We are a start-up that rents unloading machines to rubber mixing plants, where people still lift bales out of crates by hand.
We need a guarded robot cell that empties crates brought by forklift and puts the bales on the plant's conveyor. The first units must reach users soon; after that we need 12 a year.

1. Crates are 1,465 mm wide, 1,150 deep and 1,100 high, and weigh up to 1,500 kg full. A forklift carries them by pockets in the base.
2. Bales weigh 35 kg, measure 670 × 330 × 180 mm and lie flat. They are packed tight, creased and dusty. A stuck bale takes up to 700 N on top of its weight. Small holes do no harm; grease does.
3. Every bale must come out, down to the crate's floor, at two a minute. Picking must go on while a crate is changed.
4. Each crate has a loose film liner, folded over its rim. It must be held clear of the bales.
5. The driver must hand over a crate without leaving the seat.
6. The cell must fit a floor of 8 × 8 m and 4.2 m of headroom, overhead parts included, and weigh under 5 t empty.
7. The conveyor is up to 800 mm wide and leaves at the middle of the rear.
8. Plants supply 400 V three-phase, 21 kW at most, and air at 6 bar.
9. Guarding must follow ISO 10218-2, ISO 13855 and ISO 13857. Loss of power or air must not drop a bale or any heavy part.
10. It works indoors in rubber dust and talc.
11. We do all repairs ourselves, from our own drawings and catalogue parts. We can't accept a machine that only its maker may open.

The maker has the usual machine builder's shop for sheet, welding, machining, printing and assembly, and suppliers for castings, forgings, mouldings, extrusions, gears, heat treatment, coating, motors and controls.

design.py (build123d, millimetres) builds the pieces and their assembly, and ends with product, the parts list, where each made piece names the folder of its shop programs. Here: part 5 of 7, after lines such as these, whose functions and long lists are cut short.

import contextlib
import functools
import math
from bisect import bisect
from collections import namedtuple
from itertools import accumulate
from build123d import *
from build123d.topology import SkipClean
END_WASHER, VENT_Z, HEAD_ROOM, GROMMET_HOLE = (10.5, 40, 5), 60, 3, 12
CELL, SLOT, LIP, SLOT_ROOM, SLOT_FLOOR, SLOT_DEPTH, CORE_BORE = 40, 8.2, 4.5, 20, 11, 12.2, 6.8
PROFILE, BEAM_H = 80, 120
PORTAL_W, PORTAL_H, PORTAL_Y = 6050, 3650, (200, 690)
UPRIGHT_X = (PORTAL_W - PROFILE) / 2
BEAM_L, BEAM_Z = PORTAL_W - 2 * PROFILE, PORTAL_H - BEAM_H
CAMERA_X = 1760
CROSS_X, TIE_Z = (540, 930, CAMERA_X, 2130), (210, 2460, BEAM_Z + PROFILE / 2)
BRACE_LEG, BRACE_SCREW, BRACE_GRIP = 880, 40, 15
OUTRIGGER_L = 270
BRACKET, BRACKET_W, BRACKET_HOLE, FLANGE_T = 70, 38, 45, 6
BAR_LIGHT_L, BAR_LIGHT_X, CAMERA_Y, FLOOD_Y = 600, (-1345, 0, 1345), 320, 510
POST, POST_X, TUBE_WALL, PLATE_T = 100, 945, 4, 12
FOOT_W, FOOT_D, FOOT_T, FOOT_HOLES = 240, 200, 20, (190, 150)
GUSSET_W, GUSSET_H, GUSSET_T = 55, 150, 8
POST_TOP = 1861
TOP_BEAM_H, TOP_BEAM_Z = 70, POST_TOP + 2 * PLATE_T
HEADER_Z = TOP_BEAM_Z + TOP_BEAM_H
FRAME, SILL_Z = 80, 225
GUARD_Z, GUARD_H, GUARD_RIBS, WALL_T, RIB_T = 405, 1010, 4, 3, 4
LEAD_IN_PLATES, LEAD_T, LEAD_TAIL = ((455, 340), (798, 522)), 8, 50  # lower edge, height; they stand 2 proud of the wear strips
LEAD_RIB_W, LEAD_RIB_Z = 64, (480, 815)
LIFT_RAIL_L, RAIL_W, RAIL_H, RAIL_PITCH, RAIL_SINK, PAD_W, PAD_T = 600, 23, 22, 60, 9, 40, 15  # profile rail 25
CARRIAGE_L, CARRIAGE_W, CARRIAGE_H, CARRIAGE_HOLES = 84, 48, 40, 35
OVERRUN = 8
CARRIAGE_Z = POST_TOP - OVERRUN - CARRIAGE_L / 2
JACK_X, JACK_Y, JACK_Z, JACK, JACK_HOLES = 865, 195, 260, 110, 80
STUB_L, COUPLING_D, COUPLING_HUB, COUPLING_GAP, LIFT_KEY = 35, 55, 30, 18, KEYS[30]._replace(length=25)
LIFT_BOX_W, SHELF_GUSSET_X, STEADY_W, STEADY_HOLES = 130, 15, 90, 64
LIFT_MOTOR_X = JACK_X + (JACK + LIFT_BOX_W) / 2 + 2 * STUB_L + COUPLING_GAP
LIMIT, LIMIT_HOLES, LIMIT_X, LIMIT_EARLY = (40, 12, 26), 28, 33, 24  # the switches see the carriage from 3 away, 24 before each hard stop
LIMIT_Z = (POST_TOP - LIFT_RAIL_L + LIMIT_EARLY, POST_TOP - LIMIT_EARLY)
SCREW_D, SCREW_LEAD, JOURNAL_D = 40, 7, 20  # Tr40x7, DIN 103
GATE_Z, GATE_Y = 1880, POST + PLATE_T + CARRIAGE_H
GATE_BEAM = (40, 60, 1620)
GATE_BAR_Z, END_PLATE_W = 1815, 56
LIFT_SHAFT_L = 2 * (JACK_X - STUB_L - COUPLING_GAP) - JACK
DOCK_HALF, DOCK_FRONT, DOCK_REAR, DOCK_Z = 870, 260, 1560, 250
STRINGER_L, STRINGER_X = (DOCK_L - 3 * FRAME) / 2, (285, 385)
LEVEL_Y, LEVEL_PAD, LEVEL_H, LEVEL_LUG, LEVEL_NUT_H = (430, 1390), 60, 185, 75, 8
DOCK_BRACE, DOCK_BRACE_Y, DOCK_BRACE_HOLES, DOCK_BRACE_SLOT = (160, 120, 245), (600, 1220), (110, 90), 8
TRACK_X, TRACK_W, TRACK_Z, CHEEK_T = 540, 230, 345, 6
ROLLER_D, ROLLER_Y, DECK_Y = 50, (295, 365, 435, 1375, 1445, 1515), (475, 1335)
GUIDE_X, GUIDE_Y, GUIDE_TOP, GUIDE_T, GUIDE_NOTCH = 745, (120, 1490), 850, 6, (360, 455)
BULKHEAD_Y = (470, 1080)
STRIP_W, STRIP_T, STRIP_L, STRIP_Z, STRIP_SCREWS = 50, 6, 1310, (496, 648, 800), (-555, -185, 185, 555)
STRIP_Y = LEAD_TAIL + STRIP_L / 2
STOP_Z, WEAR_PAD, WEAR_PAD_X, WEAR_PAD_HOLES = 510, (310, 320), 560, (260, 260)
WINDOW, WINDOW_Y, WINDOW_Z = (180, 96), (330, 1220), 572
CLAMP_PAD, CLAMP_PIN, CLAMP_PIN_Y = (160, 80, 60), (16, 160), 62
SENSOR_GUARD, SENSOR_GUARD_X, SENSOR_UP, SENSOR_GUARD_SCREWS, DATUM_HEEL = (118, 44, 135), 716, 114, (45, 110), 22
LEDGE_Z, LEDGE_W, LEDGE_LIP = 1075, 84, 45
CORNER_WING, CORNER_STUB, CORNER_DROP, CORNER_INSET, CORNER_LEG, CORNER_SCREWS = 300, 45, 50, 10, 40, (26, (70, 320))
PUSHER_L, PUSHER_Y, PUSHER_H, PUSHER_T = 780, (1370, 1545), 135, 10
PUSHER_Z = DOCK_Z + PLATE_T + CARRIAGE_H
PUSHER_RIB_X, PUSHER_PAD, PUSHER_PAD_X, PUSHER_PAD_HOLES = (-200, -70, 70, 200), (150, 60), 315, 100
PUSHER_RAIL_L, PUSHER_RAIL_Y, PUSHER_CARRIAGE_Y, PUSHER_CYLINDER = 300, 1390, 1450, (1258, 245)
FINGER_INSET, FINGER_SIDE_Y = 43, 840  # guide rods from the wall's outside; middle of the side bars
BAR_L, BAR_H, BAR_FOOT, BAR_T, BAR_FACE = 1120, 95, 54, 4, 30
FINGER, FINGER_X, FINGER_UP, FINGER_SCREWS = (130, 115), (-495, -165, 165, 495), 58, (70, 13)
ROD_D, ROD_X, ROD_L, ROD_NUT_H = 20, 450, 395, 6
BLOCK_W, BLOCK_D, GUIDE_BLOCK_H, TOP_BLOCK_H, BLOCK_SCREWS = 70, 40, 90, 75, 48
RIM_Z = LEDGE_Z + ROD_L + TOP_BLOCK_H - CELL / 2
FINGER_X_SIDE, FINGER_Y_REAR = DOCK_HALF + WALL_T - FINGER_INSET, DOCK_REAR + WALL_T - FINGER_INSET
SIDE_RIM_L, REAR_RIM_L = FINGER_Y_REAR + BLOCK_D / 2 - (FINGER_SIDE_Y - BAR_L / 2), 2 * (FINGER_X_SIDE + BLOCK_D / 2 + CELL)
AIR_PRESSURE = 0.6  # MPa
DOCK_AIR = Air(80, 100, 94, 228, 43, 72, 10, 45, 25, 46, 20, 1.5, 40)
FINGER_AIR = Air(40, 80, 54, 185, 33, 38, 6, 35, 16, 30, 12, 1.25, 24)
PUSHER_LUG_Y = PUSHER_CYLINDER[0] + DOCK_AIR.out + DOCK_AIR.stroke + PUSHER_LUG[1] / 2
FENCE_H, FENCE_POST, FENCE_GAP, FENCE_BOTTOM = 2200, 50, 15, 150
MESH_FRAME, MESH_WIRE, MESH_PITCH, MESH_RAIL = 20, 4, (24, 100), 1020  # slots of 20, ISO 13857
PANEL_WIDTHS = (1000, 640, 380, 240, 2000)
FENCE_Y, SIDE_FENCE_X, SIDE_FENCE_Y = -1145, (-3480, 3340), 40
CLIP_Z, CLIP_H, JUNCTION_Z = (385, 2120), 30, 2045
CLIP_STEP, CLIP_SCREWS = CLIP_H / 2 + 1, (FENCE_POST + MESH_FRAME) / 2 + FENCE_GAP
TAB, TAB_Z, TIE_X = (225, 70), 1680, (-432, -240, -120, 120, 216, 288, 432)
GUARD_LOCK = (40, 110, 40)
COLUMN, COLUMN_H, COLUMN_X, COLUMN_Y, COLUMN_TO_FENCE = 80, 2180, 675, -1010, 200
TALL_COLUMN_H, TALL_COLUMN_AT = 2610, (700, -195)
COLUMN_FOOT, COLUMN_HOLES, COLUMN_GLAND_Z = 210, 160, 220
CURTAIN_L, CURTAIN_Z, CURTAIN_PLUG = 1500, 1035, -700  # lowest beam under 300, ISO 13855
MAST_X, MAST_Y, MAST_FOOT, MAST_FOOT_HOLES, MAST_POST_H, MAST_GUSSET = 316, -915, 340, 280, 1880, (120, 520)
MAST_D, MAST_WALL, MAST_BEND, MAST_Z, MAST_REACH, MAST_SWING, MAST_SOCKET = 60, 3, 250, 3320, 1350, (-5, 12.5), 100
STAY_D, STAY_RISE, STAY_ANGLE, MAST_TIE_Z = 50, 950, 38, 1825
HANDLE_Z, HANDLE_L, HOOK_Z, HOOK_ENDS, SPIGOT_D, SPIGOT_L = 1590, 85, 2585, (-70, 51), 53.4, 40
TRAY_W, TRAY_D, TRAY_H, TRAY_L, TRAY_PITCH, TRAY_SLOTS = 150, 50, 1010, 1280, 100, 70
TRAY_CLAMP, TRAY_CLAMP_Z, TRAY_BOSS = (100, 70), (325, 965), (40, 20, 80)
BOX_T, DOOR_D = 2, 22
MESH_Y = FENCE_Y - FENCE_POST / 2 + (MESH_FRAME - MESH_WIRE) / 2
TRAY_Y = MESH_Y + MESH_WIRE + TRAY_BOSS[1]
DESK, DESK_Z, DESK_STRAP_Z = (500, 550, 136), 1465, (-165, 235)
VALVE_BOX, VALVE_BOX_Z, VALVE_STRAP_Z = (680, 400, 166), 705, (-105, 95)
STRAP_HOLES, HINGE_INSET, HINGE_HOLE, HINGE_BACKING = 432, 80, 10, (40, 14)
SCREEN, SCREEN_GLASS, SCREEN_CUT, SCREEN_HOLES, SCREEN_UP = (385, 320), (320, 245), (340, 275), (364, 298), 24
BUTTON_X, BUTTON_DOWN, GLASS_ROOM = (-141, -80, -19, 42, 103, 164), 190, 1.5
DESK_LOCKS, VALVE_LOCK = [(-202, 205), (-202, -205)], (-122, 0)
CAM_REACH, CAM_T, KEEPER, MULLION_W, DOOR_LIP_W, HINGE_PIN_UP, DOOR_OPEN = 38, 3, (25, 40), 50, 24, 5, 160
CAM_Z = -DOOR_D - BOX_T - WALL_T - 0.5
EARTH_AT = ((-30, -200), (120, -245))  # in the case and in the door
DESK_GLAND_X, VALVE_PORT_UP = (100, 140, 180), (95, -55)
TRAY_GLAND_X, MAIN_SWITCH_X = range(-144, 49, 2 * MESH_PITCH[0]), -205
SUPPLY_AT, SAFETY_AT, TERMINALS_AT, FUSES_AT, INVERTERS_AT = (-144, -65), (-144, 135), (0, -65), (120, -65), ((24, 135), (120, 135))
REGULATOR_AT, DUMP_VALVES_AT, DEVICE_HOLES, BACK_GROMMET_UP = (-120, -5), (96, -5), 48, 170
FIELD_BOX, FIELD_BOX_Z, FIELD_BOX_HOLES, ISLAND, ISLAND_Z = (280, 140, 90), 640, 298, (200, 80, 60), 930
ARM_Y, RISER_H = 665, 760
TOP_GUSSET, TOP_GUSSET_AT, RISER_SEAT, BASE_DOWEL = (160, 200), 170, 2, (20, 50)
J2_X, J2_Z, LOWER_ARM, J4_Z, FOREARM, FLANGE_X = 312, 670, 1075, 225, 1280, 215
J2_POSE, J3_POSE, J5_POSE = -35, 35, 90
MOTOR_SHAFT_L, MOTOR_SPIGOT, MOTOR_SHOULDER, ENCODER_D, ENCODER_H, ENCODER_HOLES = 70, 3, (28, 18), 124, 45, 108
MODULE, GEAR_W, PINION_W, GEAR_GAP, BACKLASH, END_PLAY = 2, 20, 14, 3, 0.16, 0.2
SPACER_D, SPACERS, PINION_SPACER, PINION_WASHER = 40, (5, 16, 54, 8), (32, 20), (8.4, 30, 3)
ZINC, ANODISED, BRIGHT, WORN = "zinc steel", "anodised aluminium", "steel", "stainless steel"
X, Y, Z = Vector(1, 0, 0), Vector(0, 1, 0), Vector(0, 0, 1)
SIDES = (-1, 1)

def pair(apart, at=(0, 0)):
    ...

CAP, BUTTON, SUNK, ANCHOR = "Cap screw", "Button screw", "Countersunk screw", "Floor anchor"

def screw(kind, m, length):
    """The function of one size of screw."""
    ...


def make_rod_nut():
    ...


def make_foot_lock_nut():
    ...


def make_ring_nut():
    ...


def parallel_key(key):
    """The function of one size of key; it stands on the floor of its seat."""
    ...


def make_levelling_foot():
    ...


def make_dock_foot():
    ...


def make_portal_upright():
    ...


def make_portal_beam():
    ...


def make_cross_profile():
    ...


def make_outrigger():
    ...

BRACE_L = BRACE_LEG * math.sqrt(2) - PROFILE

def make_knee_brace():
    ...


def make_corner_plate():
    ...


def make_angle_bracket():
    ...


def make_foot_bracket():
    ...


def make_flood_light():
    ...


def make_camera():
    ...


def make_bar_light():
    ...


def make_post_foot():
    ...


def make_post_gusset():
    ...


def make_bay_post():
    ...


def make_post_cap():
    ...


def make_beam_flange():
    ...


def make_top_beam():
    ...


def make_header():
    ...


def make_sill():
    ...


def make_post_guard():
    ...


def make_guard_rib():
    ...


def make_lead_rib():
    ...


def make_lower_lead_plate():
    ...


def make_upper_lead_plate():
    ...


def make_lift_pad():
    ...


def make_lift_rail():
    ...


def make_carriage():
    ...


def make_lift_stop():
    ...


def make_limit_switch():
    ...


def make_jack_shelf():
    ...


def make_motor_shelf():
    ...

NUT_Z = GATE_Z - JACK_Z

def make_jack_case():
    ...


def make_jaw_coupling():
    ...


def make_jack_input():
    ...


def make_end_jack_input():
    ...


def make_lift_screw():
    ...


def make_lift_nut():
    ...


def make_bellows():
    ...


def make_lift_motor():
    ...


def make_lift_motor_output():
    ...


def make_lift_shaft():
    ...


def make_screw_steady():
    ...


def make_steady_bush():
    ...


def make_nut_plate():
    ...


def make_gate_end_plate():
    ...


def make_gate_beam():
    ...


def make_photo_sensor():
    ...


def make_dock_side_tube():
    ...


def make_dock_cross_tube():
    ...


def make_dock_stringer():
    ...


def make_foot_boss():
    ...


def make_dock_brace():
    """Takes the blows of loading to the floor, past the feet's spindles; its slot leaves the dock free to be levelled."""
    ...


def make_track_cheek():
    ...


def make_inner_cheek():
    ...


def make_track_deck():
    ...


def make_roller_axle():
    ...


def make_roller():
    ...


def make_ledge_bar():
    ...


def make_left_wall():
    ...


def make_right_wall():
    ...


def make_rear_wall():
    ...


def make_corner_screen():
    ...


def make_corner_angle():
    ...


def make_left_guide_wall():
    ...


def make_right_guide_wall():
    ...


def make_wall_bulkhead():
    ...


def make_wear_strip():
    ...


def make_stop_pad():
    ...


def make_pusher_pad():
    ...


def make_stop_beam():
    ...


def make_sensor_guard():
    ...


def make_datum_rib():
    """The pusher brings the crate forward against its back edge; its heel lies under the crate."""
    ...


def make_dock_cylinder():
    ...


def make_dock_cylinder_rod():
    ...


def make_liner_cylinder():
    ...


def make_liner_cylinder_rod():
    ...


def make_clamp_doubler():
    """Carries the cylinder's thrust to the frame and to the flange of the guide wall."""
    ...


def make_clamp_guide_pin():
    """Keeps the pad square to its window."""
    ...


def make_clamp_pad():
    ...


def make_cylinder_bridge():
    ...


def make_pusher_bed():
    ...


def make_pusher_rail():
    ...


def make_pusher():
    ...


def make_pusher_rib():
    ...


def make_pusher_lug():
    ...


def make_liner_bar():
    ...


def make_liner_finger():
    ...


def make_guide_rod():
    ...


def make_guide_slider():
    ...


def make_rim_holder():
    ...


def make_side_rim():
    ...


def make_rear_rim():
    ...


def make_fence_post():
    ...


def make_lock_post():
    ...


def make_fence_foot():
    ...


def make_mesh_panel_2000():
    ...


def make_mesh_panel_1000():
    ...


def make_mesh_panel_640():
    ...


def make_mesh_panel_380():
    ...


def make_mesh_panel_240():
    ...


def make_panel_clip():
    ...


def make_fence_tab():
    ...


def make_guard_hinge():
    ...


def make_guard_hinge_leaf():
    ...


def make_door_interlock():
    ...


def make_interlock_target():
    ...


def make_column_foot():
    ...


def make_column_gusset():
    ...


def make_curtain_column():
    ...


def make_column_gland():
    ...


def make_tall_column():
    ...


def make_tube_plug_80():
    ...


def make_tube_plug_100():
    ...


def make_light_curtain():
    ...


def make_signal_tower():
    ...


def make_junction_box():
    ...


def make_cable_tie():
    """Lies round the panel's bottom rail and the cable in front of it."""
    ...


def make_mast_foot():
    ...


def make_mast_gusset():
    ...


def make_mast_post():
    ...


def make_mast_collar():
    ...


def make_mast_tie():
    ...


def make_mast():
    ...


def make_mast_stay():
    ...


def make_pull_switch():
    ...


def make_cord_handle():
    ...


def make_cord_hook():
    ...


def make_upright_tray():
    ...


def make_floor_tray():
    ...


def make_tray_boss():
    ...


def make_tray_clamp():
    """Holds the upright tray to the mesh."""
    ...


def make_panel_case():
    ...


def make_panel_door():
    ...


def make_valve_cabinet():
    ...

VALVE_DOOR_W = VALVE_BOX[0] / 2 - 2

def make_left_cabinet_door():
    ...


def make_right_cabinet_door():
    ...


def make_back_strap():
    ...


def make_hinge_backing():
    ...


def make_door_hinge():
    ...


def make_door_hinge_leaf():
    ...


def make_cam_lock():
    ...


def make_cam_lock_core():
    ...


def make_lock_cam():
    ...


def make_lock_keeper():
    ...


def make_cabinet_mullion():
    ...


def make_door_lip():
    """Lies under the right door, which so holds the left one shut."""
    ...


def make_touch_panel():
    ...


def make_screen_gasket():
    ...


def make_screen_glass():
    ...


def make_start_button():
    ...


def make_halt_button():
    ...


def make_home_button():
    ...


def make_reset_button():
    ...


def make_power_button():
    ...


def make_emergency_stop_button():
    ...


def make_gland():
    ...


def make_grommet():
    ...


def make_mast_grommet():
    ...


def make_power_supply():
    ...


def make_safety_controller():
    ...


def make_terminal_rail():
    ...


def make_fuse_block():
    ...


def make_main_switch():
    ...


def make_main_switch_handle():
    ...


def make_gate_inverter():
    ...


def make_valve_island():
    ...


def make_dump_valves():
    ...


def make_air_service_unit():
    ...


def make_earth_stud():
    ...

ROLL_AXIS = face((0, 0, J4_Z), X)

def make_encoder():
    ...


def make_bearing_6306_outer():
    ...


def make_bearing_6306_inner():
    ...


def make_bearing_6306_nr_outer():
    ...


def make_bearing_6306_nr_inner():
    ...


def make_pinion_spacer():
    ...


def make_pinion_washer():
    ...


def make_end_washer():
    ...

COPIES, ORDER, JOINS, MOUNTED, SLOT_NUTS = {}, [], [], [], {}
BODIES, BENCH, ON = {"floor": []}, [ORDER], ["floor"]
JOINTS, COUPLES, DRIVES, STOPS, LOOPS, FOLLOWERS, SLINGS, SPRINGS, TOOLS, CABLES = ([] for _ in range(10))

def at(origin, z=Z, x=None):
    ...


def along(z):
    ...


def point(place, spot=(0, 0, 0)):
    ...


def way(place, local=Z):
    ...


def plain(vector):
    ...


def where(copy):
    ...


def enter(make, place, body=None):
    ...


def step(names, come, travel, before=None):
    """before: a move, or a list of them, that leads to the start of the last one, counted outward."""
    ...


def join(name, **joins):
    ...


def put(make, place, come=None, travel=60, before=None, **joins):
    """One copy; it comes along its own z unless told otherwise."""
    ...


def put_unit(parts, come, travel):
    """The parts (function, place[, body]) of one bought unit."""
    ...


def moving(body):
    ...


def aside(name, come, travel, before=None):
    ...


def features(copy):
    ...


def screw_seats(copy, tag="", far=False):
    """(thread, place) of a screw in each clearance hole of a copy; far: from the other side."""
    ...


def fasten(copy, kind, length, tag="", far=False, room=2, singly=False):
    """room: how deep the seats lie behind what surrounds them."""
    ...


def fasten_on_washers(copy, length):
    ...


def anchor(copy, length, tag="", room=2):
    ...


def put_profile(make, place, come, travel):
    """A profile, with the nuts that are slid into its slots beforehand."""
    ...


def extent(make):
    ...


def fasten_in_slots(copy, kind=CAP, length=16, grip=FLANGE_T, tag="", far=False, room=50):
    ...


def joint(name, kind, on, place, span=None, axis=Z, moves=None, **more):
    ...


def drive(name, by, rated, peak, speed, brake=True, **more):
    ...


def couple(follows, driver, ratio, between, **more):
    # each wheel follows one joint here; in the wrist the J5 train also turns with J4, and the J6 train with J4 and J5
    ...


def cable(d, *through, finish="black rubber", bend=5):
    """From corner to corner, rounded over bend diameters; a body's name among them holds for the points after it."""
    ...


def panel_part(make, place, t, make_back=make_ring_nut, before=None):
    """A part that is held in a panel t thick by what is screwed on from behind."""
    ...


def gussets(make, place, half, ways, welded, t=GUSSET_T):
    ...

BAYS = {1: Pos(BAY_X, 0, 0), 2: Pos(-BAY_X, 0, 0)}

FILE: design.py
def build_entrance(n, bay):
    """The posts are plumbed on shims and grouted. The gate and the steadies of its screws are lined up by a run to the top, and then tightened."""
    posts, caps, shelves, inboard = {}, {}, {}, -1 if bay.position.X > 0 else 1
    for s in SIDES:
        here = bay * Pos(s * POST_X, POST / 2, 0)
        foot = put(make_post_foot, here)
        posts[s] = post = put(make_bay_post, here * along(FOOT_T), weld=foot)
        gussets(make_post_gusset, here * along(FOOT_T), POST / 2, (X * -s,), [foot, post])
        caps[s] = put(make_post_cap, here * along(POST_TOP), weld=post)
        put(make_lift_pad, here * Pos(0, (POST + PAD_T) / 2, POST_TOP - LIFT_RAIL_L), Y, weld=post)
        put(make_lift_stop, here * Pos(0, (POST + CARRIAGE_W) / 2, POST_TOP - LIFT_RAIL_L - PLATE_T), Y, weld=post)
        shelves[s] = put(make_motor_shelf if s == inboard else make_jack_shelf, bay * at((s * JACK_X, JACK_Y, JACK_Z - JACK / 2 - PLATE_T * (s > 0)), Z * s, X * s), X * -s, 400, weld=post)
        gussets(make_post_gusset, here * at((-s * SHELF_GUSSET_X, 0, JACK_Z - JACK / 2 - PLATE_T), -Z), POST / 2, (-Y,), [shelves[s], post])
        anchor(foot, 120)
    put(make_sill, bay * at((POST / 2 - POST_X, POST / 2, SILL_Z), X, -Y), -Y, 110, weld=posts.values())
    gate, shaft, carriages, jacks = f"gate {n}", f"lift shaft {n}", {}, {}
    line = bay * at((0, JACK_Y, JACK_Z), X * -inboard, Y)
    joints = [line * along(x) for x in (-JACK_X - (JACK + COUPLING_GAP) / 2 - STUB_L, *(s * (LIFT_SHAFT_L + COUPLING_GAP) / 2 for s in SIDES))]
    for s, make_input in ((inboard, make_jack_input), (-inboard, make_end_jack_input)):
        spindle = f"lift screw {n}{'ab'[s != inboard]}"
        way_up = bay * at((s * POST_X, POST + PLATE_T, POST_TOP - LIFT_RAIL_L / 2), Y, Z)
        carriages[s] = fit_guideway(make_lift_rail, way_up, CARRIAGE_Z - POST_TOP + LIFT_RAIL_L / 2, gate)
        here = bay * Pos(s * JACK_X, JACK_Y, JACK_Z)
        jacks[s] = _, input_, spindle_, nut, bellows = put_unit([
            (make_jack_case, here), (make_input, line * along(-inboard * s * JACK_X), shaft), (make_lift_screw, here, spindle),
            (make_lift_nut, here * along(NUT_Z), gate), (make_bellows, here * along(JACK / 2))], X * s, 240)
        fasten(shelves[s], CAP, 25, "jack", far=s < 0, room=110, singly=True)
        joint(spindle, "hinge", "floor", here)
        couple(spindle, gate, -360 / SCREW_LEAD, [spindle_, nut], unit=True)
        SLINGS.append([bellows, "floor", gate])  # its band clips on case and nut are drawn as part of the cuffs
        if s == inboard:
            with moving(shaft):
                with aside(shaft, way(line), STUB_L):
                    bar = put(make_lift_shaft, line * along(-LIFT_SHAFT_L / 2))
                    for k in (0, 1):
                        fit_key(bar, k)
                    couplings = {side * -inboard: put(make_jaw_coupling, place, way(line) * side, press=bar) for side, place in zip(SIDES, joints[1:])}
                motor_coupling = put(make_jaw_coupling, joints[0], X * s, press=input_)
        join(couplings[s], press=input_)
    for z in LIMIT_Z:
        fasten(put(make_limit_switch, bay * at((POST_X + LIMIT_X, POST, z), Y, Z), X, 40), CAP, 30)
    motor = put_unit([(make_lift_motor, bay * Pos(inboard * LIFT_MOTOR_X, JACK_Y, JACK_Z)), (make_lift_motor_output, line * along(-LIFT_MOTOR_X), shaft)], X * inboard, 60)
    fasten(shelves[inboard], CAP, 25, "motor", far=inboard < 0, room=110, singly=True)
    join(motor_coupling, press=motor[1])
    with moving(gate):
        with aside(gate, Z, 220):
            beam = put(make_gate_beam, bay * at((-GATE_BEAM[2] / 2, JACK_Y, GATE_Z + PLATE_T + GATE_BEAM[1] / 2), X, Y))
            plates = {s: put(make_nut_plate, bay * at((s * JACK_X, JACK_Y, GATE_Z + PLATE_T * (s < 0)), Z * s, X * s), -Z, weld=beam) for s in SIDES}
            ends = [put(make_gate_end_plate, bay * at((s * POST_X, GATE_Y, CARRIAGE_Z), Y, -X), -Z, weld=plates[s]) for s in SIDES]
            bar = fit_finger_bar(bay * Pos(0, JACK_Y + GATE_BEAM[0] / 2 + BAR_T - BAR_FACE, GATE_BAR_Z) * Rot(0, 0, 180), weld=beam)
            for s in SIDES:
                put(make_photo_sensor, where(bar) * at((s * ROD_X, 0, 0), -Z))
            fasten(bar, CAP, 16)
        for s, end in zip(SIDES, ends):
            fasten_on_washers(end, 20)
            fasten(plates[s], CAP, 25, far=s < 0)
    with aside(f"top beam {n}", Z, 80):
        beam = put(make_top_beam, bay * at((-POST_X - POST / 2, POST / 2, TOP_BEAM_Z + TOP_BEAM_H / 2), X, Y))
        flanges = [put(make_beam_flange, where(caps[s]) * along(PLATE_T), -Z, weld=beam) for s in SIDES]
        steadies = [put(make_screw_steady, bay * Pos(s * JACK_X, JACK_Y, HEADER_Z), weld=beam) for s in SIDES]
    for flange, steady in zip(flanges, steadies):
        fasten(flange, CAP, 25)
        fasten_on_washers(put(make_steady_bush, where(steady) * along(PLATE_T)), 16)
    put(make_fence_tab, bay * at((-inboard * (POST_X + POST / 2), SIDE_FENCE_Y - FENCE_POST / 2, TAB_Z), -Y, X * -inboard), weld=posts[-inboard])
    fasten(put(make_header, bay * along(HEADER_Z), -Y, 120), BUTTON, 8)
    for s in SIDES:
        here = bay * at((s * POST_X, 0, GUARD_Z + GUARD_H / 2), Z * s, X * s)
        with aside(f"post guard {n}{'ab'[s > 0]}", -Y, 60):
            guard = put(make_post_guard, here)
            for k in range(GUARD_RIBS):
                put(make_guard_rib, here * along((GUARD_H - RIB_T) * k / (GUARD_RIBS - 1) - GUARD_H / 2), Y, 180, weld=[guard, posts[s]])
    drop = CARRIAGE_L + OVERRUN - LIFT_RAIL_L
    joint(gate, "slide", "floor", bay * Pos(0, JACK_Y, GATE_Z), (drop, OVERRUN))
    joint(shaft, "hinge", "floor", bay * Pos(0, JACK_Y, JACK_Z), axis=X)
    couple(shaft, f"lift screw {n}a", 1, jacks[inboard][1:3], unit=True)
    STOPS.extend([{"joint": gate, "at": OVERRUN, "between": [carriages[1], caps[1]]}, {"joint": gate, "at": drop, "between": [carriages[1], f"Lift stop-{2 * n}"]}])
    drive(gate, motor, 5000, 10000, 30)


def fit_guideway(make_rail, place, carriage_at, body):
    rail, carriage = put_unit([(make_rail, place), (make_carriage, place * Pos(carriage_at, 0, 0), body)], way(place), 60)
    seats = screw_seats(rail)
    for half, shift in ((seats[:len(seats) // 2], 0), (seats[len(seats) // 2:], -2 * carriage_at)):
        step([enter(screw(CAP, m, 20), spot) for m, spot in half], way(place), 40)
        if shift:
            BENCH[-1][-1]["aside"] = {carriage: plain(way(place, X) * shift)}
    return carriage


def fit_key(shaft, k):
    f = [f for f in features(shaft) if f["kind"] == "key seat"][k]
    return put(parallel_key(f["key"]), where(shaft) * at((f["d"] / 2 - f["key"].sunk, 0, f["z"]), X, Z), travel=6, press=shaft)


def fit_end_washer(place):
    put(make_end_washer, place, travel=20)
    put(screw(CAP, 10, 25), place * along(END_WASHER[2]), travel=40)


def fit_finger_bar(place, **joins):
    bar = put(make_liner_bar, place, way(place, -Y), **joins)
    for x in FINGER_X:
        fasten(put(make_liner_finger, place * at((x, -BAR_FACE, FINGER_UP + FINGER[1] / 2), -Y)), BUTTON, 8)
    return bar


def fit_cylinder(name, c, makes, place, come, out=0):
    body, rod = put_unit([(makes[0], place), (makes[1], place * along(out), name)], come, c.out + c.thread_l + out + 10)
    joint(name, "slide", "floor", place, (-out, c.stroke - out))
    pull, push = (round(AIR_PRESSURE * math.pi * (c.bore ** 2 - rod_d ** 2) / 4) for rod_d in (c.rod, 0))
    drive(name, (body, rod), pull, push, 50, brake=False)
    return body, rod


def build_fingers(name, place, ledge):
    """A finger bar that an air cylinder raises on two rods; place is on the ledge, with y toward the outside."""
    _, piston = fit_cylinder(name, FINGER_AIR, (make_liner_cylinder, make_liner_cylinder_rod), place * along(FINGER_AIR.length), Z)
    fasten(ledge, CAP, 25, "cylinder", room=LEDGE_LIP + 5)
    for s in SIDES:
        put(make_guide_rod, place * Pos(s * ROD_X, 0, 0))
    fasten(ledge, CAP, 30, "rods", room=LEDGE_LIP + 5, singly=True)
    with moving(name):
        lower_nut = put(make_rod_nut, where(piston) * along(FINGER_AIR.out))
        with aside(name, Z, ROD_L):
            bar = fit_finger_bar(where(lower_nut) * along(ROD_NUT_H))
            for s in SIDES:
                put(make_guide_slider, where(bar) * Pos(s * ROD_X, 0, -GUIDE_BLOCK_H), -Z)
            fasten(bar, CAP, 16)
        put(make_rod_nut, where(bar) * along(BAR_T))
    holders = [put(make_rim_holder, place * Pos(s * ROD_X, 0, ROD_L)) for s in SIDES]
    for holder in holders:
        fasten(holder, CAP, 80, "rod")
    return holders


def fit_foot(make, place, under):
    """A levelling foot, locked by a nut against the face at the height under."""
    with aside(f"foot {len(COPIES)}", -Z, LEVEL_H - under + 5):
        foot = put(make, place)
        put(make_foot_lock_nut, place * along(under - LEVEL_NUT_H))
    return foot


def build_dock(n, bay):
    level = DOCK_Z - FRAME / 2
    sides = {-1: put(make_dock_side_tube, bay * at((FRAME / 2 - DOCK_HALF, DOCK_FRONT, level), Y), Z)}
    crosses = [put(make_dock_cross_tube, bay * at((FRAME - DOCK_HALF, DOCK_FRONT + FRAME / 2 + k * (STRINGER_L + FRAME), level), X, -Y), weld=sides[-1]) for k in range(3)]
    sides[1] = put(make_dock_side_tube, bay * at((DOCK_HALF - FRAME / 2, DOCK_FRONT, level), Y), X, weld=crosses)
    inner = {}
    for s in SIDES:
        for k, x in ((0, STRINGER_X[1]), (1, STRINGER_X[1]), (1, STRINGER_X[0])):
            inner[s] = put(make_dock_stringer, bay * at((s * x, DOCK_FRONT + FRAME + k * (STRINGER_L + FRAME), level), Y), Z, 100, weld=crosses[k:k + 2])
        put(make_pusher_bed, bay * at((s * STRINGER_X[0], PUSHER_RAIL_Y - PUSHER_RAIL_L / 2, DOCK_Z + PAD_T / 2), Y, -X), Z, weld=inner[s])
        for y in LEVEL_Y:
            here = bay * Pos(s * (DOCK_HALF - FRAME / 2), y, 0)
            put(make_foot_boss, here * along(DOCK_Z - FRAME - FOOT_T), -Z, weld=sides[s])
            anchor(fit_foot(make_dock_foot, here * Rot(0, 0, 90 - 90 * s), DOCK_Z - FRAME - FOOT_T), 100)
        for y in DOCK_BRACE_Y:
            put(make_foot_boss, bay * at((s * (DOCK_HALF - FRAME), y, level), X * -s), weld=sides[s])
            brace = put(make_dock_brace, bay * Pos(s * (DOCK_HALF - FRAME - FOOT_T), y, 0) * Rot(0, 0, -90 * s), X * -s)
            fasten(brace, CAP, 30)
            anchor(brace, 100, "foot")
    bridge = put(make_cylinder_bridge, bay * at((0, *PUSHER_CYLINDER), Y, -X), Z, 100, weld=inner.values())
    cheeks = {}
    for s in SIDES:
        cheeks[s] = [put(make, bay * at((s * TRACK_X + x, DOCK_FRONT, DOCK_Z), X), Z, weld=crosses)
                     for make, x in zip((make_inner_cheek, make_track_cheek), (-TRACK_W / 2, TRACK_W / 2 - CHEEK_T)[::s])]
        put(make_track_deck, bay * Pos(s * TRACK_X, sum(DECK_Y) / 2, TRACK_Z - 2 - CHEEK_T), weld=cheeks[s])
    datums = [bay * Pos(s * SENSOR_GUARD_X, DOCK_FRONT + 6, DOCK_Z) for s in SIDES]
    for datum in datums:
        for x in (-SENSOR_GUARD[0] / 2, SENSOR_GUARD[0] / 2 - PLATE_T):
            put(make_datum_rib, datum * at((x, 0, 0), X), Z, weld=crosses[0])
    walls = {s: put(make, bay * Pos(s * (DOCK_HALF + WALL_T), FINGER_SIDE_Y, LEDGE_Z) * Rot(0, 0, -90 * s), X * s, 100, weld=sides[s]) for s, make in zip(SIDES, (make_left_wall, make_right_wall))}
    rear = put(make_rear_wall, bay * Pos(0, DOCK_REAR + WALL_T, LEDGE_Z), Y, 100, weld=[crosses[2], *walls.values()])
    for s in SIDES:
        corner = bay * Pos(s * (DOCK_HALF - CORNER_INSET), DOCK_REAR - CORNER_INSET, LEDGE_Z) * Rot(0, 0, 45 - 45 * s)
        for wing, wall in zip((at((0, 0, 0), -Y), at((-RIB_T, 0, 0), X)), (rear, walls[s])[::s]):
            put(make_corner_screen, corner * wing, Z, weld=wall)
        fasten(put(make_corner_angle, corner * Pos(-RIB_T, -RIB_T, 0), way(corner, (-X - Y).normalized())), BUTTON, 8)
    ledges = {wall: put(make_ledge_bar, where(wall) * at((0, -FINGER_INSET, -WALL_T), -Z), travel=LEDGE_LIP + 5, before=way(where(wall), -Y) * LEDGE_W, weld=wall) for wall in (*walls.values(), rear)}
    for s in SIDES:
        for y in BULKHEAD_Y:
            put(make_wall_bulkhead, bay * at((s * (DOCK_HALF + GUIDE_X + GUIDE_T) / 2, y, DOCK_Z), -Y), X * -s, FRAME + 10, weld=[walls[s], sides[s], f"{'Right' if s > 0 else 'Left'} guide wall-{n}"])
    for y in WINDOW_Y:
        put(make_clamp_doubler, bay * at((DOCK_HALF + WALL_T, y, WINDOW_Z), X), weld=walls[1])
    stop = put(make_stop_beam, bay * Pos(0, GUIDE_Y[1], (GUIDE_TOP + STOP_Z) / 2), -Y, 150, weld=rear)
    for s, make in zip(SIDES, (make_left_guide_wall, make_right_guide_wall)):
        guide = put(make, bay * Pos(s * GUIDE_X, GUIDE_Y[0], DOCK_Z), Z, 150, X * (-250 * s), weld=[walls[s], crosses[1], stop])
        mouth = bay * at((s * GUIDE_X, GUIDE_Y[0], 0), Z * s, X * s)
        for make_plate, (low, high), z in zip((make_lower_lead_plate, make_upper_lead_plate), LEAD_IN_PLATES, LEAD_RIB_Z):
            rib = put(make_lead_rib, mouth * along(s * z - GUSSET_T / 2), -Y, BULKHEAD_Y[0], weld=guide)
            put(make_plate, mouth * along(s * (low + high / 2)), -Y, 100, weld=[guide, rib])
    for s in SIDES:
        for k, y in enumerate(ROLLER_Y):
            name, here = f"roller {n}{'ab'[s > 0]}{k + 1}", bay * at((s * TRACK_X, y, TRACK_Z - ROLLER_D / 2), X * s)
            put_unit([(make_roller_axle, here), (make_roller, here, name)], Z, 60)
            joint(name, "hinge", "floor", here)
        fasten(cheeks[s][0], CAP, 25, far=s > 0)
        fasten(put(make_stop_pad, where(stop) * at((s * WEAR_PAD_X, 0, 0), -Y)), SUNK, 12)
        for z in STRIP_Z:
            fasten(put(make_wear_strip, bay * at((s * GUIDE_X, GUIDE_Y[0] + STRIP_Y, z), X * -s)), SUNK, 12)
    for letter, datum in zip("ab", datums):
        with aside(f"crate sensor {n}{letter}", -Y, 60):
            guard = put(make_sensor_guard, datum)
            put(make_photo_sensor, datum * at((0, WALL_T, SENSOR_UP), Y))
            fasten(guard, BUTTON, 10, "sensor")
        fasten(guard, BUTTON, 10)
    put(make_valve_island, where(rear) * at((0, 0, ISLAND_Z - LEDGE_Z), Y))
    fasten(rear, BUTTON, 8, "island")
    dock_air = (make_dock_cylinder, make_dock_cylinder_rod)
    clamps = {f"clamp {n}{'ab'[k]}": bay * at((DOCK_HALF + WALL_T + FOOT_T, y, WINDOW_Z), -X, Z) for k, y in enumerate(WINDOW_Y)}
    for name, here in clamps.items():
        fit_cylinder(name, DOCK_AIR, dock_air, here, X)
    fasten(walls[1], CAP, 35, "clamps", room=DOCK_HALF - GUIDE_X + STRIP_T)
    for name, here in clamps.items():
        with moving(name):
            put(make_clamp_pad, here * at((0, -CLAMP_PAD[0] / 2, DOCK_AIR.out + CLAMP_PAD[2] / 2), Y, -Z), -X, 120)
            put(make_clamp_guide_pin, here * at((0, CLAMP_PIN_Y, DOCK_AIR.out), -Z), travel=80)
    pusher = f"pusher {n}"
    fit_cylinder(pusher, DOCK_AIR, dock_air, where(bridge), Z, DOCK_AIR.stroke)
    fasten(bridge, CAP, 25)
    for s in SIDES:
        fit_guideway(make_pusher_rail, bay * at((s * STRINGER_X[0], PUSHER_RAIL_Y, DOCK_Z + PLATE_T), Z, Y), PUSHER_CARRIAGE_Y - PUSHER_RAIL_Y, pusher)
    with moving(pusher):
        here = bay * Pos(0, PUSHER_Y[1], PUSHER_Z)
        put(make_pusher_lug, bay * at((0, PUSHER_LUG_Y, PUSHER_Z), -Z), Y, 42)
        with aside(pusher, Z, 50):
            angle = put(make_pusher, here)
            for x in PUSHER_RIB_X:
                gussets(make_pusher_rib, here * Pos(x, 0, PUSHER_T), PUSHER_T, (-Y,), angle)
            for s in SIDES:
                fasten(put(make_pusher_pad, here * at((s * PUSHER_PAD_X, -PUSHER_T, PUSHER_H - PUSHER_PAD[1] / 2), -Y)), SUNK, 12)
        fasten_on_washers(angle, 20)
        fasten(angle, CAP, 25, "lug")
    rim_x, rim_y = FINGER_X_SIDE + (BLOCK_D + CELL) / 2, FINGER_Y_REAR + (BLOCK_D + CELL) / 2
    rims = [(walls[s], make_side_rim, at((s * rim_x, rim_y - CELL / 2, RIM_Z), -Y)) for s in SIDES] + [(rear, make_rear_rim, at((-REAR_RIM_L / 2, rim_y, RIM_Z), X))]
    for k, (wall, make, place) in enumerate(rims):
        holders = build_fingers(f"liner bar {n}{'abc'[k]}", where(wall) * Pos(0, -FINGER_INSET, 0), ledges[wall])
        put_profile(make, bay * place, Z, 60)
        for holder in holders:
            fasten_in_slots(holder, CAP, 40, BLOCK_D - 10)


# ---------------------------------------------------------------- portal
def fit_bracket(corner, foot, upright):
    bracket = put(make_angle_bracket, at(corner, foot.cross(upright), foot), (foot + upright).normalized())
    fasten_in_slots(bracket)
    return bracket


def bracket_joint(corner, one, other):
    fasten_in_slots(fit_bracket(corner, one, other), tag="foot")


def build_portal():
    half = PROFILE / 2
    ends = ((PORTAL_Y[0] + half, Y), (PORTAL_Y[1] - half, -Y))
    for s in SIDES:
        x = s * UPRIGHT_X
        for y in PORTAL_Y:
            put_profile(make_portal_upright, Pos(x, y, 0), Z, 100)
            anchor(fit_bracket((x + s * half, y + CELL / 2, 0), X * s, Z), 70, "foot")
        for z in TIE_Z:
            put_profile(make_cross_profile, at((x, ends[0][0], z), Y), X * s, 100)
            for y, inward in ends:
                bracket_joint((x - s * CELL / 2, y, z - half), inward, -Z)
        for y, inward in ends:
            root = Vector(x, y, TIE_Z[0]) - inward * PROFILE
            outrigger = put_profile(make_outrigger, at(root, -inward, inward.cross(Z)), Z, 60)
            bracket_joint(root + Vector(s * CELL / 2, 0, -half), -inward, -Z)
            with aside(f"{outrigger} foot", -inward, 60):
                bracket = put(make_foot_bracket, where(outrigger) * along(OUTRIGGER_L))
                fit_foot(make_levelling_foot, Pos(point(where(bracket), (0, -TIE_Z[0], 50))), TIE_Z[0] + extent(make_foot_bracket).min.Y)
            fasten(bracket, CAP, 25)
    for y, inward in zip(PORTAL_Y, (Y, -Y)):
        put_profile(make_portal_beam, at((-BEAM_L / 2, y, BEAM_Z + BEAM_H / 2), X, Y), Z, 140)
        for s in SIDES:
            flipped = (inward.Y > 0) == (s > 0)
            outside = Vector(s * PORTAL_W / 2, y, PORTAL_H) - inward * (half + FLANGE_T * flipped)
            fasten_in_slots(put(make_corner_plate, at(outside, Y * s, X * -s), -inward), BUTTON, far=flipped)
            bracket_joint((s * BEAM_L / 2, y + inward.Y * CELL / 2, BEAM_Z), X * -s, -Z)
            rise, under = (Z - X * s).normalized(), (-Z - X * s).normalized()
            foot = Vector(s * BEAM_L / 2, y, BEAM_Z - BRACE_L / math.sqrt(2))
            fasten_in_slots(put(make_knee_brace, at(foot - rise * PROFILE, rise, under), under), SUNK, 25, BRACE_GRIP)
    for s in SIDES:
        for x in CROSS_X:
            put_profile(make_cross_profile, at((s * x, ends[0][0], BEAM_Z + half), Y), Z, 140)
            for y, inward in ends:
                bracket_joint((s * (x - half), y, BEAM_Z + CELL / 2), inward, X * -s)
        for make, y in ((make_camera, CAMERA_Y), (make_flood_light, FLOOD_Y)):
            fasten_in_slots(put(make, at((s * CAMERA_X, y, BEAM_Z), -Z)), room=110)
    for x in BAR_LIGHT_X:
        fasten_in_slots(put(make_bar_light, at((x, ends[1][0], BEAM_Z + BEAM_H / 2), -Y)))


# ---------------------------------------------------------------- guards, masts, cabinets
PANELS = dict(zip(PANEL_WIDTHS, (make_mesh_panel_1000, make_mesh_panel_640, make_mesh_panel_380, make_mesh_panel_240, make_mesh_panel_2000)))
POST_ROOM = FENCE_POST + 2 * FENCE_GAP
POST_PITCH = [width + POST_ROOM for width in PANEL_WIDTHS]
REAR_FENCE_Y = SIDE_FENCE_Y + 2 * POST_PITCH[0]
ALCOVE_X, ALCOVE_Y = [x - s * POST_PITCH[4] for s, x in zip(SIDES, SIDE_FENCE_X)], REAR_FENCE_Y + 2 * POST_PITCH[0]


def fence_post(x, y, turn=0, make=make_fence_post):
    place = Pos(x, y, 0) * Rot(0, 0, turn)
    foot, post = put_unit([(make_fence_foot, place), (make, place)], Z, 80)
    anchor(foot, 80)
    return post


def set_panel(a, b, come=1):
    """A panel between two spots, flush with the posts on the side from which a is the left one."""
    run = (b - a).normalized()
    out = run.cross(Z)
    return put(PANELS[round((b - a).length) - POST_ROOM], at((a + b) / 2 + out * (FENCE_POST / 2) + Z * FENCE_BOTTOM, out, run), out * come, 40)


def on_post(post, panel, z):
    """The place on a post's face in the plane of a panel; its x points to the panel."""
    out, foot = way(where(panel)), where(post).position + way(where(panel)) * (FENCE_POST / 2)
    return at(foot + Z * z, out, (where(panel).position - Z * FENCE_BOTTOM - foot).normalized())


def screw_to_post(post, panel):
    on_front, on_left = way(where(post), -Y).dot(way(where(panel))) > 0.5, point(where(panel).inverse(), where(post).position).X < 0
    for z in CLIP_Z:
        fasten(put(make_panel_clip, on_post(post, panel, z + CLIP_STEP * (SIDES[on_left] if on_front else -3)), travel=25), BUTTON, 16)


def fence_panel(left, right):
    panel = set_panel(where(left).position, where(right).position)
    for post in (left, right):
        screw_to_post(post, panel)


def filler_panel(post, reach, out):
    """A narrow panel on one post, which closes a gap beside a bay."""
    ends = where(post).position, where(post).position + reach
    screw_to_post(post, set_panel(*(ends if reach.cross(Z).dot(out) > 0 else ends[::-1]), come=out.Y))


def hang_guard_door(hinge_post, lock_post):
    name = "guard door"
    with moving(name):
        door = set_panel(where(hinge_post).position, where(lock_post).position)
    for z in CLIP_Z:
        here = on_post(hinge_post, door, z + CLIP_STEP) * Pos(CLIP_SCREWS / 2, 0, 0)
        fixed, swinging = put_unit([(make_guard_hinge, here), (make_guard_hinge_leaf, here, name)], way(here), 20)
        fasten(fixed, BUTTON, 20)
        with moving(name):
            fasten(swinging, BUTTON, 20)
    lock = put(make_door_interlock, on_post(lock_post, door, TAB_Z))
    fasten(lock, CAP, 16, room=GUARD_LOCK[2])
    with moving(name):
        target = put(make_interlock_target, where(lock))
        fasten(target, CAP, 16, room=GUARD_LOCK[2] + 4)
    joint(name, "hinge", "floor", here * along(2 * HINGE_PIN_UP), (0, DOOR_OPEN), -Y, holds_by="hand")
    STOPS.extend([{"joint": name, "at": 0, "between": [target, lock]}, {"joint": name, "at": DOOR_OPEN, "between": [fixed, swinging]}])


def build_column(make, plug, size, length, place):
    foot = put(make_column_foot, place)
    column = put(make, place * along(PLATE_T), weld=foot)
    gussets(make_column_gusset, place * along(PLATE_T), size / 2, (X, -X, Y, -Y), [foot, column])
    anchor(foot, 100)
    put(plug, place * along(PLATE_T + length), press=column)  # held by soft ribs, which are drawn flat
    return column


def build_curtain(x, y, looks, lead_out):
    """looks: along or against x; lead_out: the side of the column on which the cable leaves."""
    column = build_column(make_curtain_column, make_tube_plug_80, COLUMN, COLUMN_H, Pos(x, y, 0) * Rot(0, 0, 90 - 90 * looks))
    fasten(put(make_light_curtain, where(column) * at((COLUMN / 2, 0, CURTAIN_Z), X, Z)), BUTTON, 10)
    put(make_column_gland, at(point(where(column), (0, 0, COLUMN_GLAND_Z)) + lead_out * (COLUMN / 2), lead_out))

def build_guards():
    for s, x in zip(SIDES, SIDE_FENCE_X):
        build_column(make_tall_column, make_tube_plug_100, POST, TALL_COLUMN_H, Pos(s * TALL_COLUMN_AT[0], TALL_COLUMN_AT[1], 0))
        build_curtain(s * COLUMN_X, COLUMN_Y, s, -Y)
        build_curtain(x - s * COLUMN_TO_FENCE, COLUMN_Y, -s, Y)
    front = {s: fence_post(s * POST_PITCH[0] / 2, FENCE_Y) for s in SIDES}
    fence_panel(front[-1], front[1])
    for z in TRAY_CLAMP_Z:
        fasten(put(make_tray_clamp, at((0, MESH_Y, z), -Y)), BUTTON, 16)
    for s, x, filler, alcove_x, back in zip(SIDES, SIDE_FENCE_X, POST_PITCH[2:], ALCOVE_X, POST_PITCH[1:]):
        middle = fence_post(s * POST_PITCH[0] / 2, FENCE_Y + POST_PITCH[1], 180)
        fence_panel(*[front[s], middle][::s])
        filler_panel(middle, X * (s * POST_PITCH[3]), Y)
        # The rear: an alcove past the arm's reach, with an interlocked door, and a light curtain where the plant's conveyor leaves
        alcove = [fence_post(alcove_x, REAR_FENCE_Y + k * POST_PITCH[0], 90 * s, make_lock_post if (s, k) == (-1, 1) else make_fence_post) for k in range(3)]
        fence_panel(*[alcove[2], fence_post(alcove_x - s * back, ALCOVE_Y, 180)][::s])
        fence_panel(*alcove[:2][::s])
        (fence_panel if s > 0 else hang_guard_door)(*alcove[1:][::s])
        build_curtain(alcove_x - s * (back + COLUMN_TO_FENCE), ALCOVE_Y, -s, -Y)
        side = [fence_post(x, SIDE_FENCE_Y + k * POST_PITCH[0], 90 * s) for k in range(-1, 3)]
        fence_panel(*[alcove[0], side[3]][::s])
        filler_panel(side[1], X * (-s * filler), -Y)
        for ends in zip(side, side[1:]):
            fence_panel(*ends[::s])
    for n in BAYS:
        fasten(f"Fence tab-{n}", BUTTON, 16)
    put(make_signal_tower, where(front[1]) * along(FENCE_H), press=front[1])  # its ribbed plug is drawn flat
    put(make_junction_box, where(front[1]) * at((0, -FENCE_POST / 2, JUNCTION_Z), -Y), clamp=front[1])
    for x in TIE_X:
        put(make_cable_tie, at((x, FENCE_Y - FENCE_POST / 2, FENCE_BOTTOM), X), tie="Mesh panel 1000-1")
        BENCH[-1][-1] = {"put": BENCH[-1][-1]["put"], "in_place": "tied"}


def build_masts():
    posts = []
    for s, swing in zip(SIDES, MAST_SWING):
        here = Pos(s * MAST_X, MAST_Y, 0)
        foot = put(make_mast_foot, here)
        posts.append(post := put(make_mast_post, here * along(FOOT_T), weld=foot))
        gussets(make_mast_gusset, here * along(FOOT_T), FRAME / 2, (X, -X, Y, -Y), [foot, post])
        collar = put(make_mast_collar, here * along(MAST_POST_H), weld=post)
        turned = here * Rot(0, 0, swing - 90)
        mast = put(make_mast, turned * along(MAST_POST_H - MAST_SOCKET), travel=MAST_SOCKET + 30, weld=collar)
        put(make_mast_stay, turned * Pos(MAST_D / 2, 0, MAST_Z - MAST_D / 2 - STAY_RISE) * Rot(0, STAY_ANGLE, 0) * along(-STAY_D), way(turned, X), weld=mast)
        anchor(foot, 120)
        put(make_mast_grommet, where(post) * at((FRAME / 4, FRAME / 2 - TUBE_WALL, VENT_Z), Y), travel=30)
        switch = put(make_pull_switch, turned * at((MAST_REACH, 0, MAST_Z), X))
        fasten(mast, BUTTON, 16)
        eye = point(where(switch), (0, -35, 45))
        with moving(f"pull cord {'ab'[s > 0]}") as cord:
            hook = put(make_cord_hook, Pos(eye.X, eye.Y, HOOK_Z), -Y)
        with moving(f"handle cord {'ab'[s > 0]}") as tail:
            handle = put(make_cord_handle, Pos(eye.X, eye.Y, HANDLE_Z), -Z)
        grips = where(hook) * along(HOOK_ENDS[0])
        joint(cord, "cord", "floor", Pos(eye), (0, 12), -Z)
        joint(tail, "cord", cord, grips, (0, 12), -Z)  # its length is set once, at the rope grips
        cable(3, eye, cord, point(where(hook), (0, 0, HOOK_ENDS[1])), finish=ZINC)
        cable(3, cord, grips.position, tail, point(where(handle), (0, 0, HANDLE_L + 46)), finish=ZINC)
    put(make_mast_tie, at((FRAME / 2 - MAST_X, MAST_Y, MAST_TIE_Z), X, -Y), Y, 90, weld=posts)
    with aside("cable tray", Z, 60):
        upright = put(make_upright_tray, Pos(0, TRAY_Y, 0))
        lying = put(make_floor_tray, at((0, TRAY_Y + TRAY_D, 0), Y, -X), weld=upright)
        for z in TRAY_CLAMP_Z:
            put(make_tray_boss, at((-TRAY_BOSS[2] / 2, TRAY_Y - TRAY_BOSS[1] / 2, z), X, Z), -Y, weld=upright)
    anchor(lying, 60, room=TRAY_D)


def hang_box(box, heights, before=None):
    for y in heights:
        put(make_back_strap, where(box) * at((0, y, -MESH_WIRE), -Z), travel=12, before=before)
    fasten(box, BUTTON, 12)


def with_hinge_backings(make, place):
    sheet = put(make, place)
    for _, spot in screw_seats(sheet, "hinges", far=True):
        put(make_hinge_backing, spot, travel=20, weld=sheet)
    return sheet


def fit_lock(name, place):
    """Drawn locked; a quarter turn takes the cam off its keeper."""
    case, core = put_unit([(make_cam_lock, place), (make_cam_lock_core, place, name)], way(place), 60)
    put(make_ring_nut, place * at((0, 0, -BOX_T), -Z), travel=50)
    joint(name, "hinge", ON[-1], place, (0, 90), holds_by=[case, core])
    with moving(name):
        put(make_lock_cam, place * at((0, 0, CAM_Z), -Z), travel=20)
        put(screw(BUTTON, 4, 8), place * at((0, 0, CAM_Z - CAM_T), -Z), travel=20)
    return name


def hang_door(name, place, size, s, after):
    w, h, deep = size
    for y, _ in pair(h - 2 * HINGE_INSET):
        here = place * at((s * w / 2, y, deep), X * s, Z)
        fixed, swinging = put_unit([(make_door_hinge, here), (make_door_hinge_leaf, here, name)], way(here), 20)
        fasten(fixed, BUTTON, 10)
        with moving(name):
            fasten(swinging, BUTTON, 10)
    joint(name, "hinge", "floor", place * Pos(s * (w / 2 + HINGE_PIN_UP), 0, deep), (0, DOOR_OPEN), Y * s, holds_by="hand", after=after)
    STOPS.append({"joint": name, "at": DOOR_OPEN, "between": [fixed, swinging]})


def build_operator_panel():
    desk, (w, h, deep) = at((0, MESH_Y, DESK_Z), -Y), DESK
    with aside("operator panel", -Y, 60):
        case = with_hinge_backings(make_panel_case, desk)
        put(make_earth_stud, desk * Pos(*EARTH_AT[0], BOX_T), travel=deep, weld=case)
        for _, y in DESK_LOCKS:
            put(make_lock_keeper, desk * Pos(BOX_T + (KEEPER[0] - w) / 2, y, deep - BOX_T - WALL_T), weld=case)
        for x in (*DESK_GLAND_X, *TRAY_GLAND_X):
            panel_part(make_gland, desk * at((x, -h / 2, deep / 2), -Y), BOX_T)
        panel_part(make_main_switch_handle, desk * at((MAIN_SWITCH_X, -h / 2, deep / 2), -Y), BOX_T, make_main_switch, [X * 60, Y * -deep])
        for make, spot in ((make_power_supply, SUPPLY_AT), (make_safety_controller, SAFETY_AT), (make_terminal_rail, TERMINALS_AT), (make_fuse_block, FUSES_AT),
                           *((make_gate_inverter, spot) for spot in INVERTERS_AT)):
            put(make, desk * Pos(*spot, BOX_T), travel=deep)
        fasten(case, BUTTON, 8, "devices")
    hang_box(case, DESK_STRAP_Z)
    front = desk * along(deep + DOOR_D)
    with moving("panel door"), aside("panel door", X, KEEPER[0], Y * -60):
        door = with_hinge_backings(make_panel_door, front)
        put(make_earth_stud, front * at((*EARTH_AT[1], -BOX_T), -Z), weld=door)
        bezel, gasket, glass = put_unit([(make, front * Pos(0, SCREEN_UP, 0)) for make in (make_touch_panel, make_screen_gasket, make_screen_glass)], -Y, 60)
        join(gasket, glue=[bezel, glass])
        fasten(door, BUTTON, 8)
        for make, x in zip((make_start_button, make_halt_button, make_home_button, make_reset_button, make_emergency_stop_button, make_power_button), BUTTON_X):
            panel_part(make, front * Pos(x, -BUTTON_DOWN, 0), BOX_T)
        locks = {fit_lock(f"panel lock {letter}", front * Pos(*spot, 0)): 90 for letter, spot in zip("ab", DESK_LOCKS)}
    hang_door("panel door", desk, DESK, 1, locks)


def build_valve_cabinet():
    box, (w, h, deep) = at((0, MESH_Y, VALVE_BOX_Z), -Y), VALVE_BOX
    with aside("valve cabinet", -Y, 60):
        case = with_hinge_backings(make_valve_cabinet, box)
        put(make_cabinet_mullion, box * along(deep - BOX_T - WALL_T), weld=case)
        put(make_grommet, box * Pos(DUMP_VALVES_AT[0], BACK_GROMMET_UP, 0), travel=deep)
        for s, y in ((1, VALVE_PORT_UP[0]), (1, VALVE_PORT_UP[1]), (-1, VALVE_PORT_UP[0])):
            panel_part(make_gland, box * at((s * w / 2, y, deep / 2), X * s), BOX_T)
        for make, spot in ((make_dump_valves, DUMP_VALVES_AT), (make_air_service_unit, REGULATOR_AT)):
            put(make, box * Pos(*spot, BOX_T), travel=deep)
        fasten(case, BUTTON, 8, "devices")
    hang_box(case, VALVE_STRAP_Z, [X * 278, Z * 700, X * -278])  # its straps come down between mesh and tray, beside the tray's boss
    doors = {s: box * Pos(s * (w - VALVE_DOOR_W) / 2, 0, deep + DOOR_D) for s in SIDES}
    with moving("left door"), aside("left door", -Y, 60):
        door = with_hinge_backings(make_left_cabinet_door, doors[-1])
        put(make_door_lip, box * along(deep - BOX_T), Y, weld=door)
    hang_door("left door", box, VALVE_BOX, -1, {"cabinet lock": 90, "right door": 90})
    with moving("right door"), aside("right door", X, KEEPER[0], Y * -60):
        with_hinge_backings(make_right_cabinet_door, doors[1])
        fit_lock("cabinet lock", doors[1] * Pos(*VALVE_LOCK, 0))
    hang_door("right door", box, VALVE_BOX, 1, {"cabinet lock": 90})


# ---------------------------------------------------------------- arm
# Flanges that hold grease get liquid gasket, screws get thread lock, and keyed gears go on warm
ARM = Pos(0, ARM_Y, RISER_H - RISER_SEAT) * Rot(0, 0, 90)
SHOULDER = ARM * Pos(J2_X, 0, J2_Z) * Rot(0, J2_POSE, 0)
ELBOW = SHOULDER * along(LOWER_ARM) * Rot(0, J3_POSE, 0)
ROLL = ELBOW * ROLL_AXIS.location
WRIST = ELBOW * Pos(FOREARM, 0, J4_Z)
HEAD = WRIST * Rot(0, J5_POSE, 0)
FLANGE = HEAD * at((FLANGE_X, 0, 0), X)


def teeth_of(make):
    make()
    return next(f["teeth"] for f in make.features if f["kind"] == "teeth")


def in_mesh(make_mate, mate, make, place):
    """Turns a gear's place about its axis until its teeth fall between the mate's; also gives its turns for one of the mate's."""
    z_mate, z = teeth_of(make_mate), teeth_of(make)
    if abs(way(mate).dot(way(place))) < 0.5:
        touch = mate.position + way(mate) + way(place)
    else:
        touch = (mate.position + place.position) / 2
    spots = [point(p.inverse(), touch) for p in (mate, place)]
    sense = math.copysign(1, way(mate, Z.cross(spots[0])).dot(way(place, Z.cross(spots[1]))))
    on_mate, on_gear = (math.degrees(math.atan2(s.Y, s.X)) for s in spots)
    return place * Rot(0, 0, (on_gear - (180 + sense * on_mate * z_mate) / z) % (360 / z)), sense * z_mate / z


def fit_reducer(r, makes, place, link, rotor, length, travel=60):
    case, output, sleeve_ = put_unit([(makes[0], place), (makes[1], place, link), (makes[2], rotor[1], rotor[0])], way(place), travel)
    fasten(case, CAP, length)
    return case, output, sleeve_


def fit_motor(makes, place, body, shaft, length, gear=None, spacers=(), swerve=None):
    """A servo motor with its encoder, and with the gear (function, height) on its shaft. A screw clamps spacers and gear against the shaft's shoulder.
    swerve: how far to one side it goes in, to pass the other wheels."""
    out = -way(place)
    with aside(body + " motor", out, *((MOTOR_SPIGOT, [swerve, out * (MOTOR_SHAFT_L + 60)]) if swerve else (MOTOR_SHAFT_L + 60,))):
        stator, rotor = put_unit([(makes[0], place), (makes[1], shaft, body)], Z, 10)
        fasten(put(make_encoder, place * at((0, 0, extent(makes[0]).min.Z), -Z)), CAP, 16)
        pinion = None
        with moving(body):
            for z in sorted([*spacers, gear[1]]) if gear else ():
                if z in spacers:
                    put(make_pinion_spacer, shaft * along(z), travel=MOTOR_SHAFT_L)
                else:
                    pinion = put(gear[0], shaft * along(z), travel=MOTOR_SHAFT_L, press=rotor)
            if spacers:
                washer = put(make_pinion_washer, shaft * along(MOTOR_SHOULDER[1] + PINION_W + len(spacers) * PINION_SPACER[1]), travel=20)
                put(screw(CAP, 8, 20), where(washer) * along(PINION_WASHER[2]), travel=30)
    fasten(stator, CAP, length)
    joint(body, "hinge", ON[-1], place)
    return stator, rotor, pinion


FLOATING, LOCATING = (make_bearing_6306_outer, make_bearing_6306_inner), (make_bearing_6306_nr_outer, make_bearing_6306_nr_inner)


def fit_bearing(place, shaft, housing, fixed, travel, makes=FLOATING, come=None):
    outer, inner = put_unit([(makes[0], place, fixed), (makes[1], place)], come or way(place), travel)
    join(outer, press=housing)
    join(inner, press=shaft)
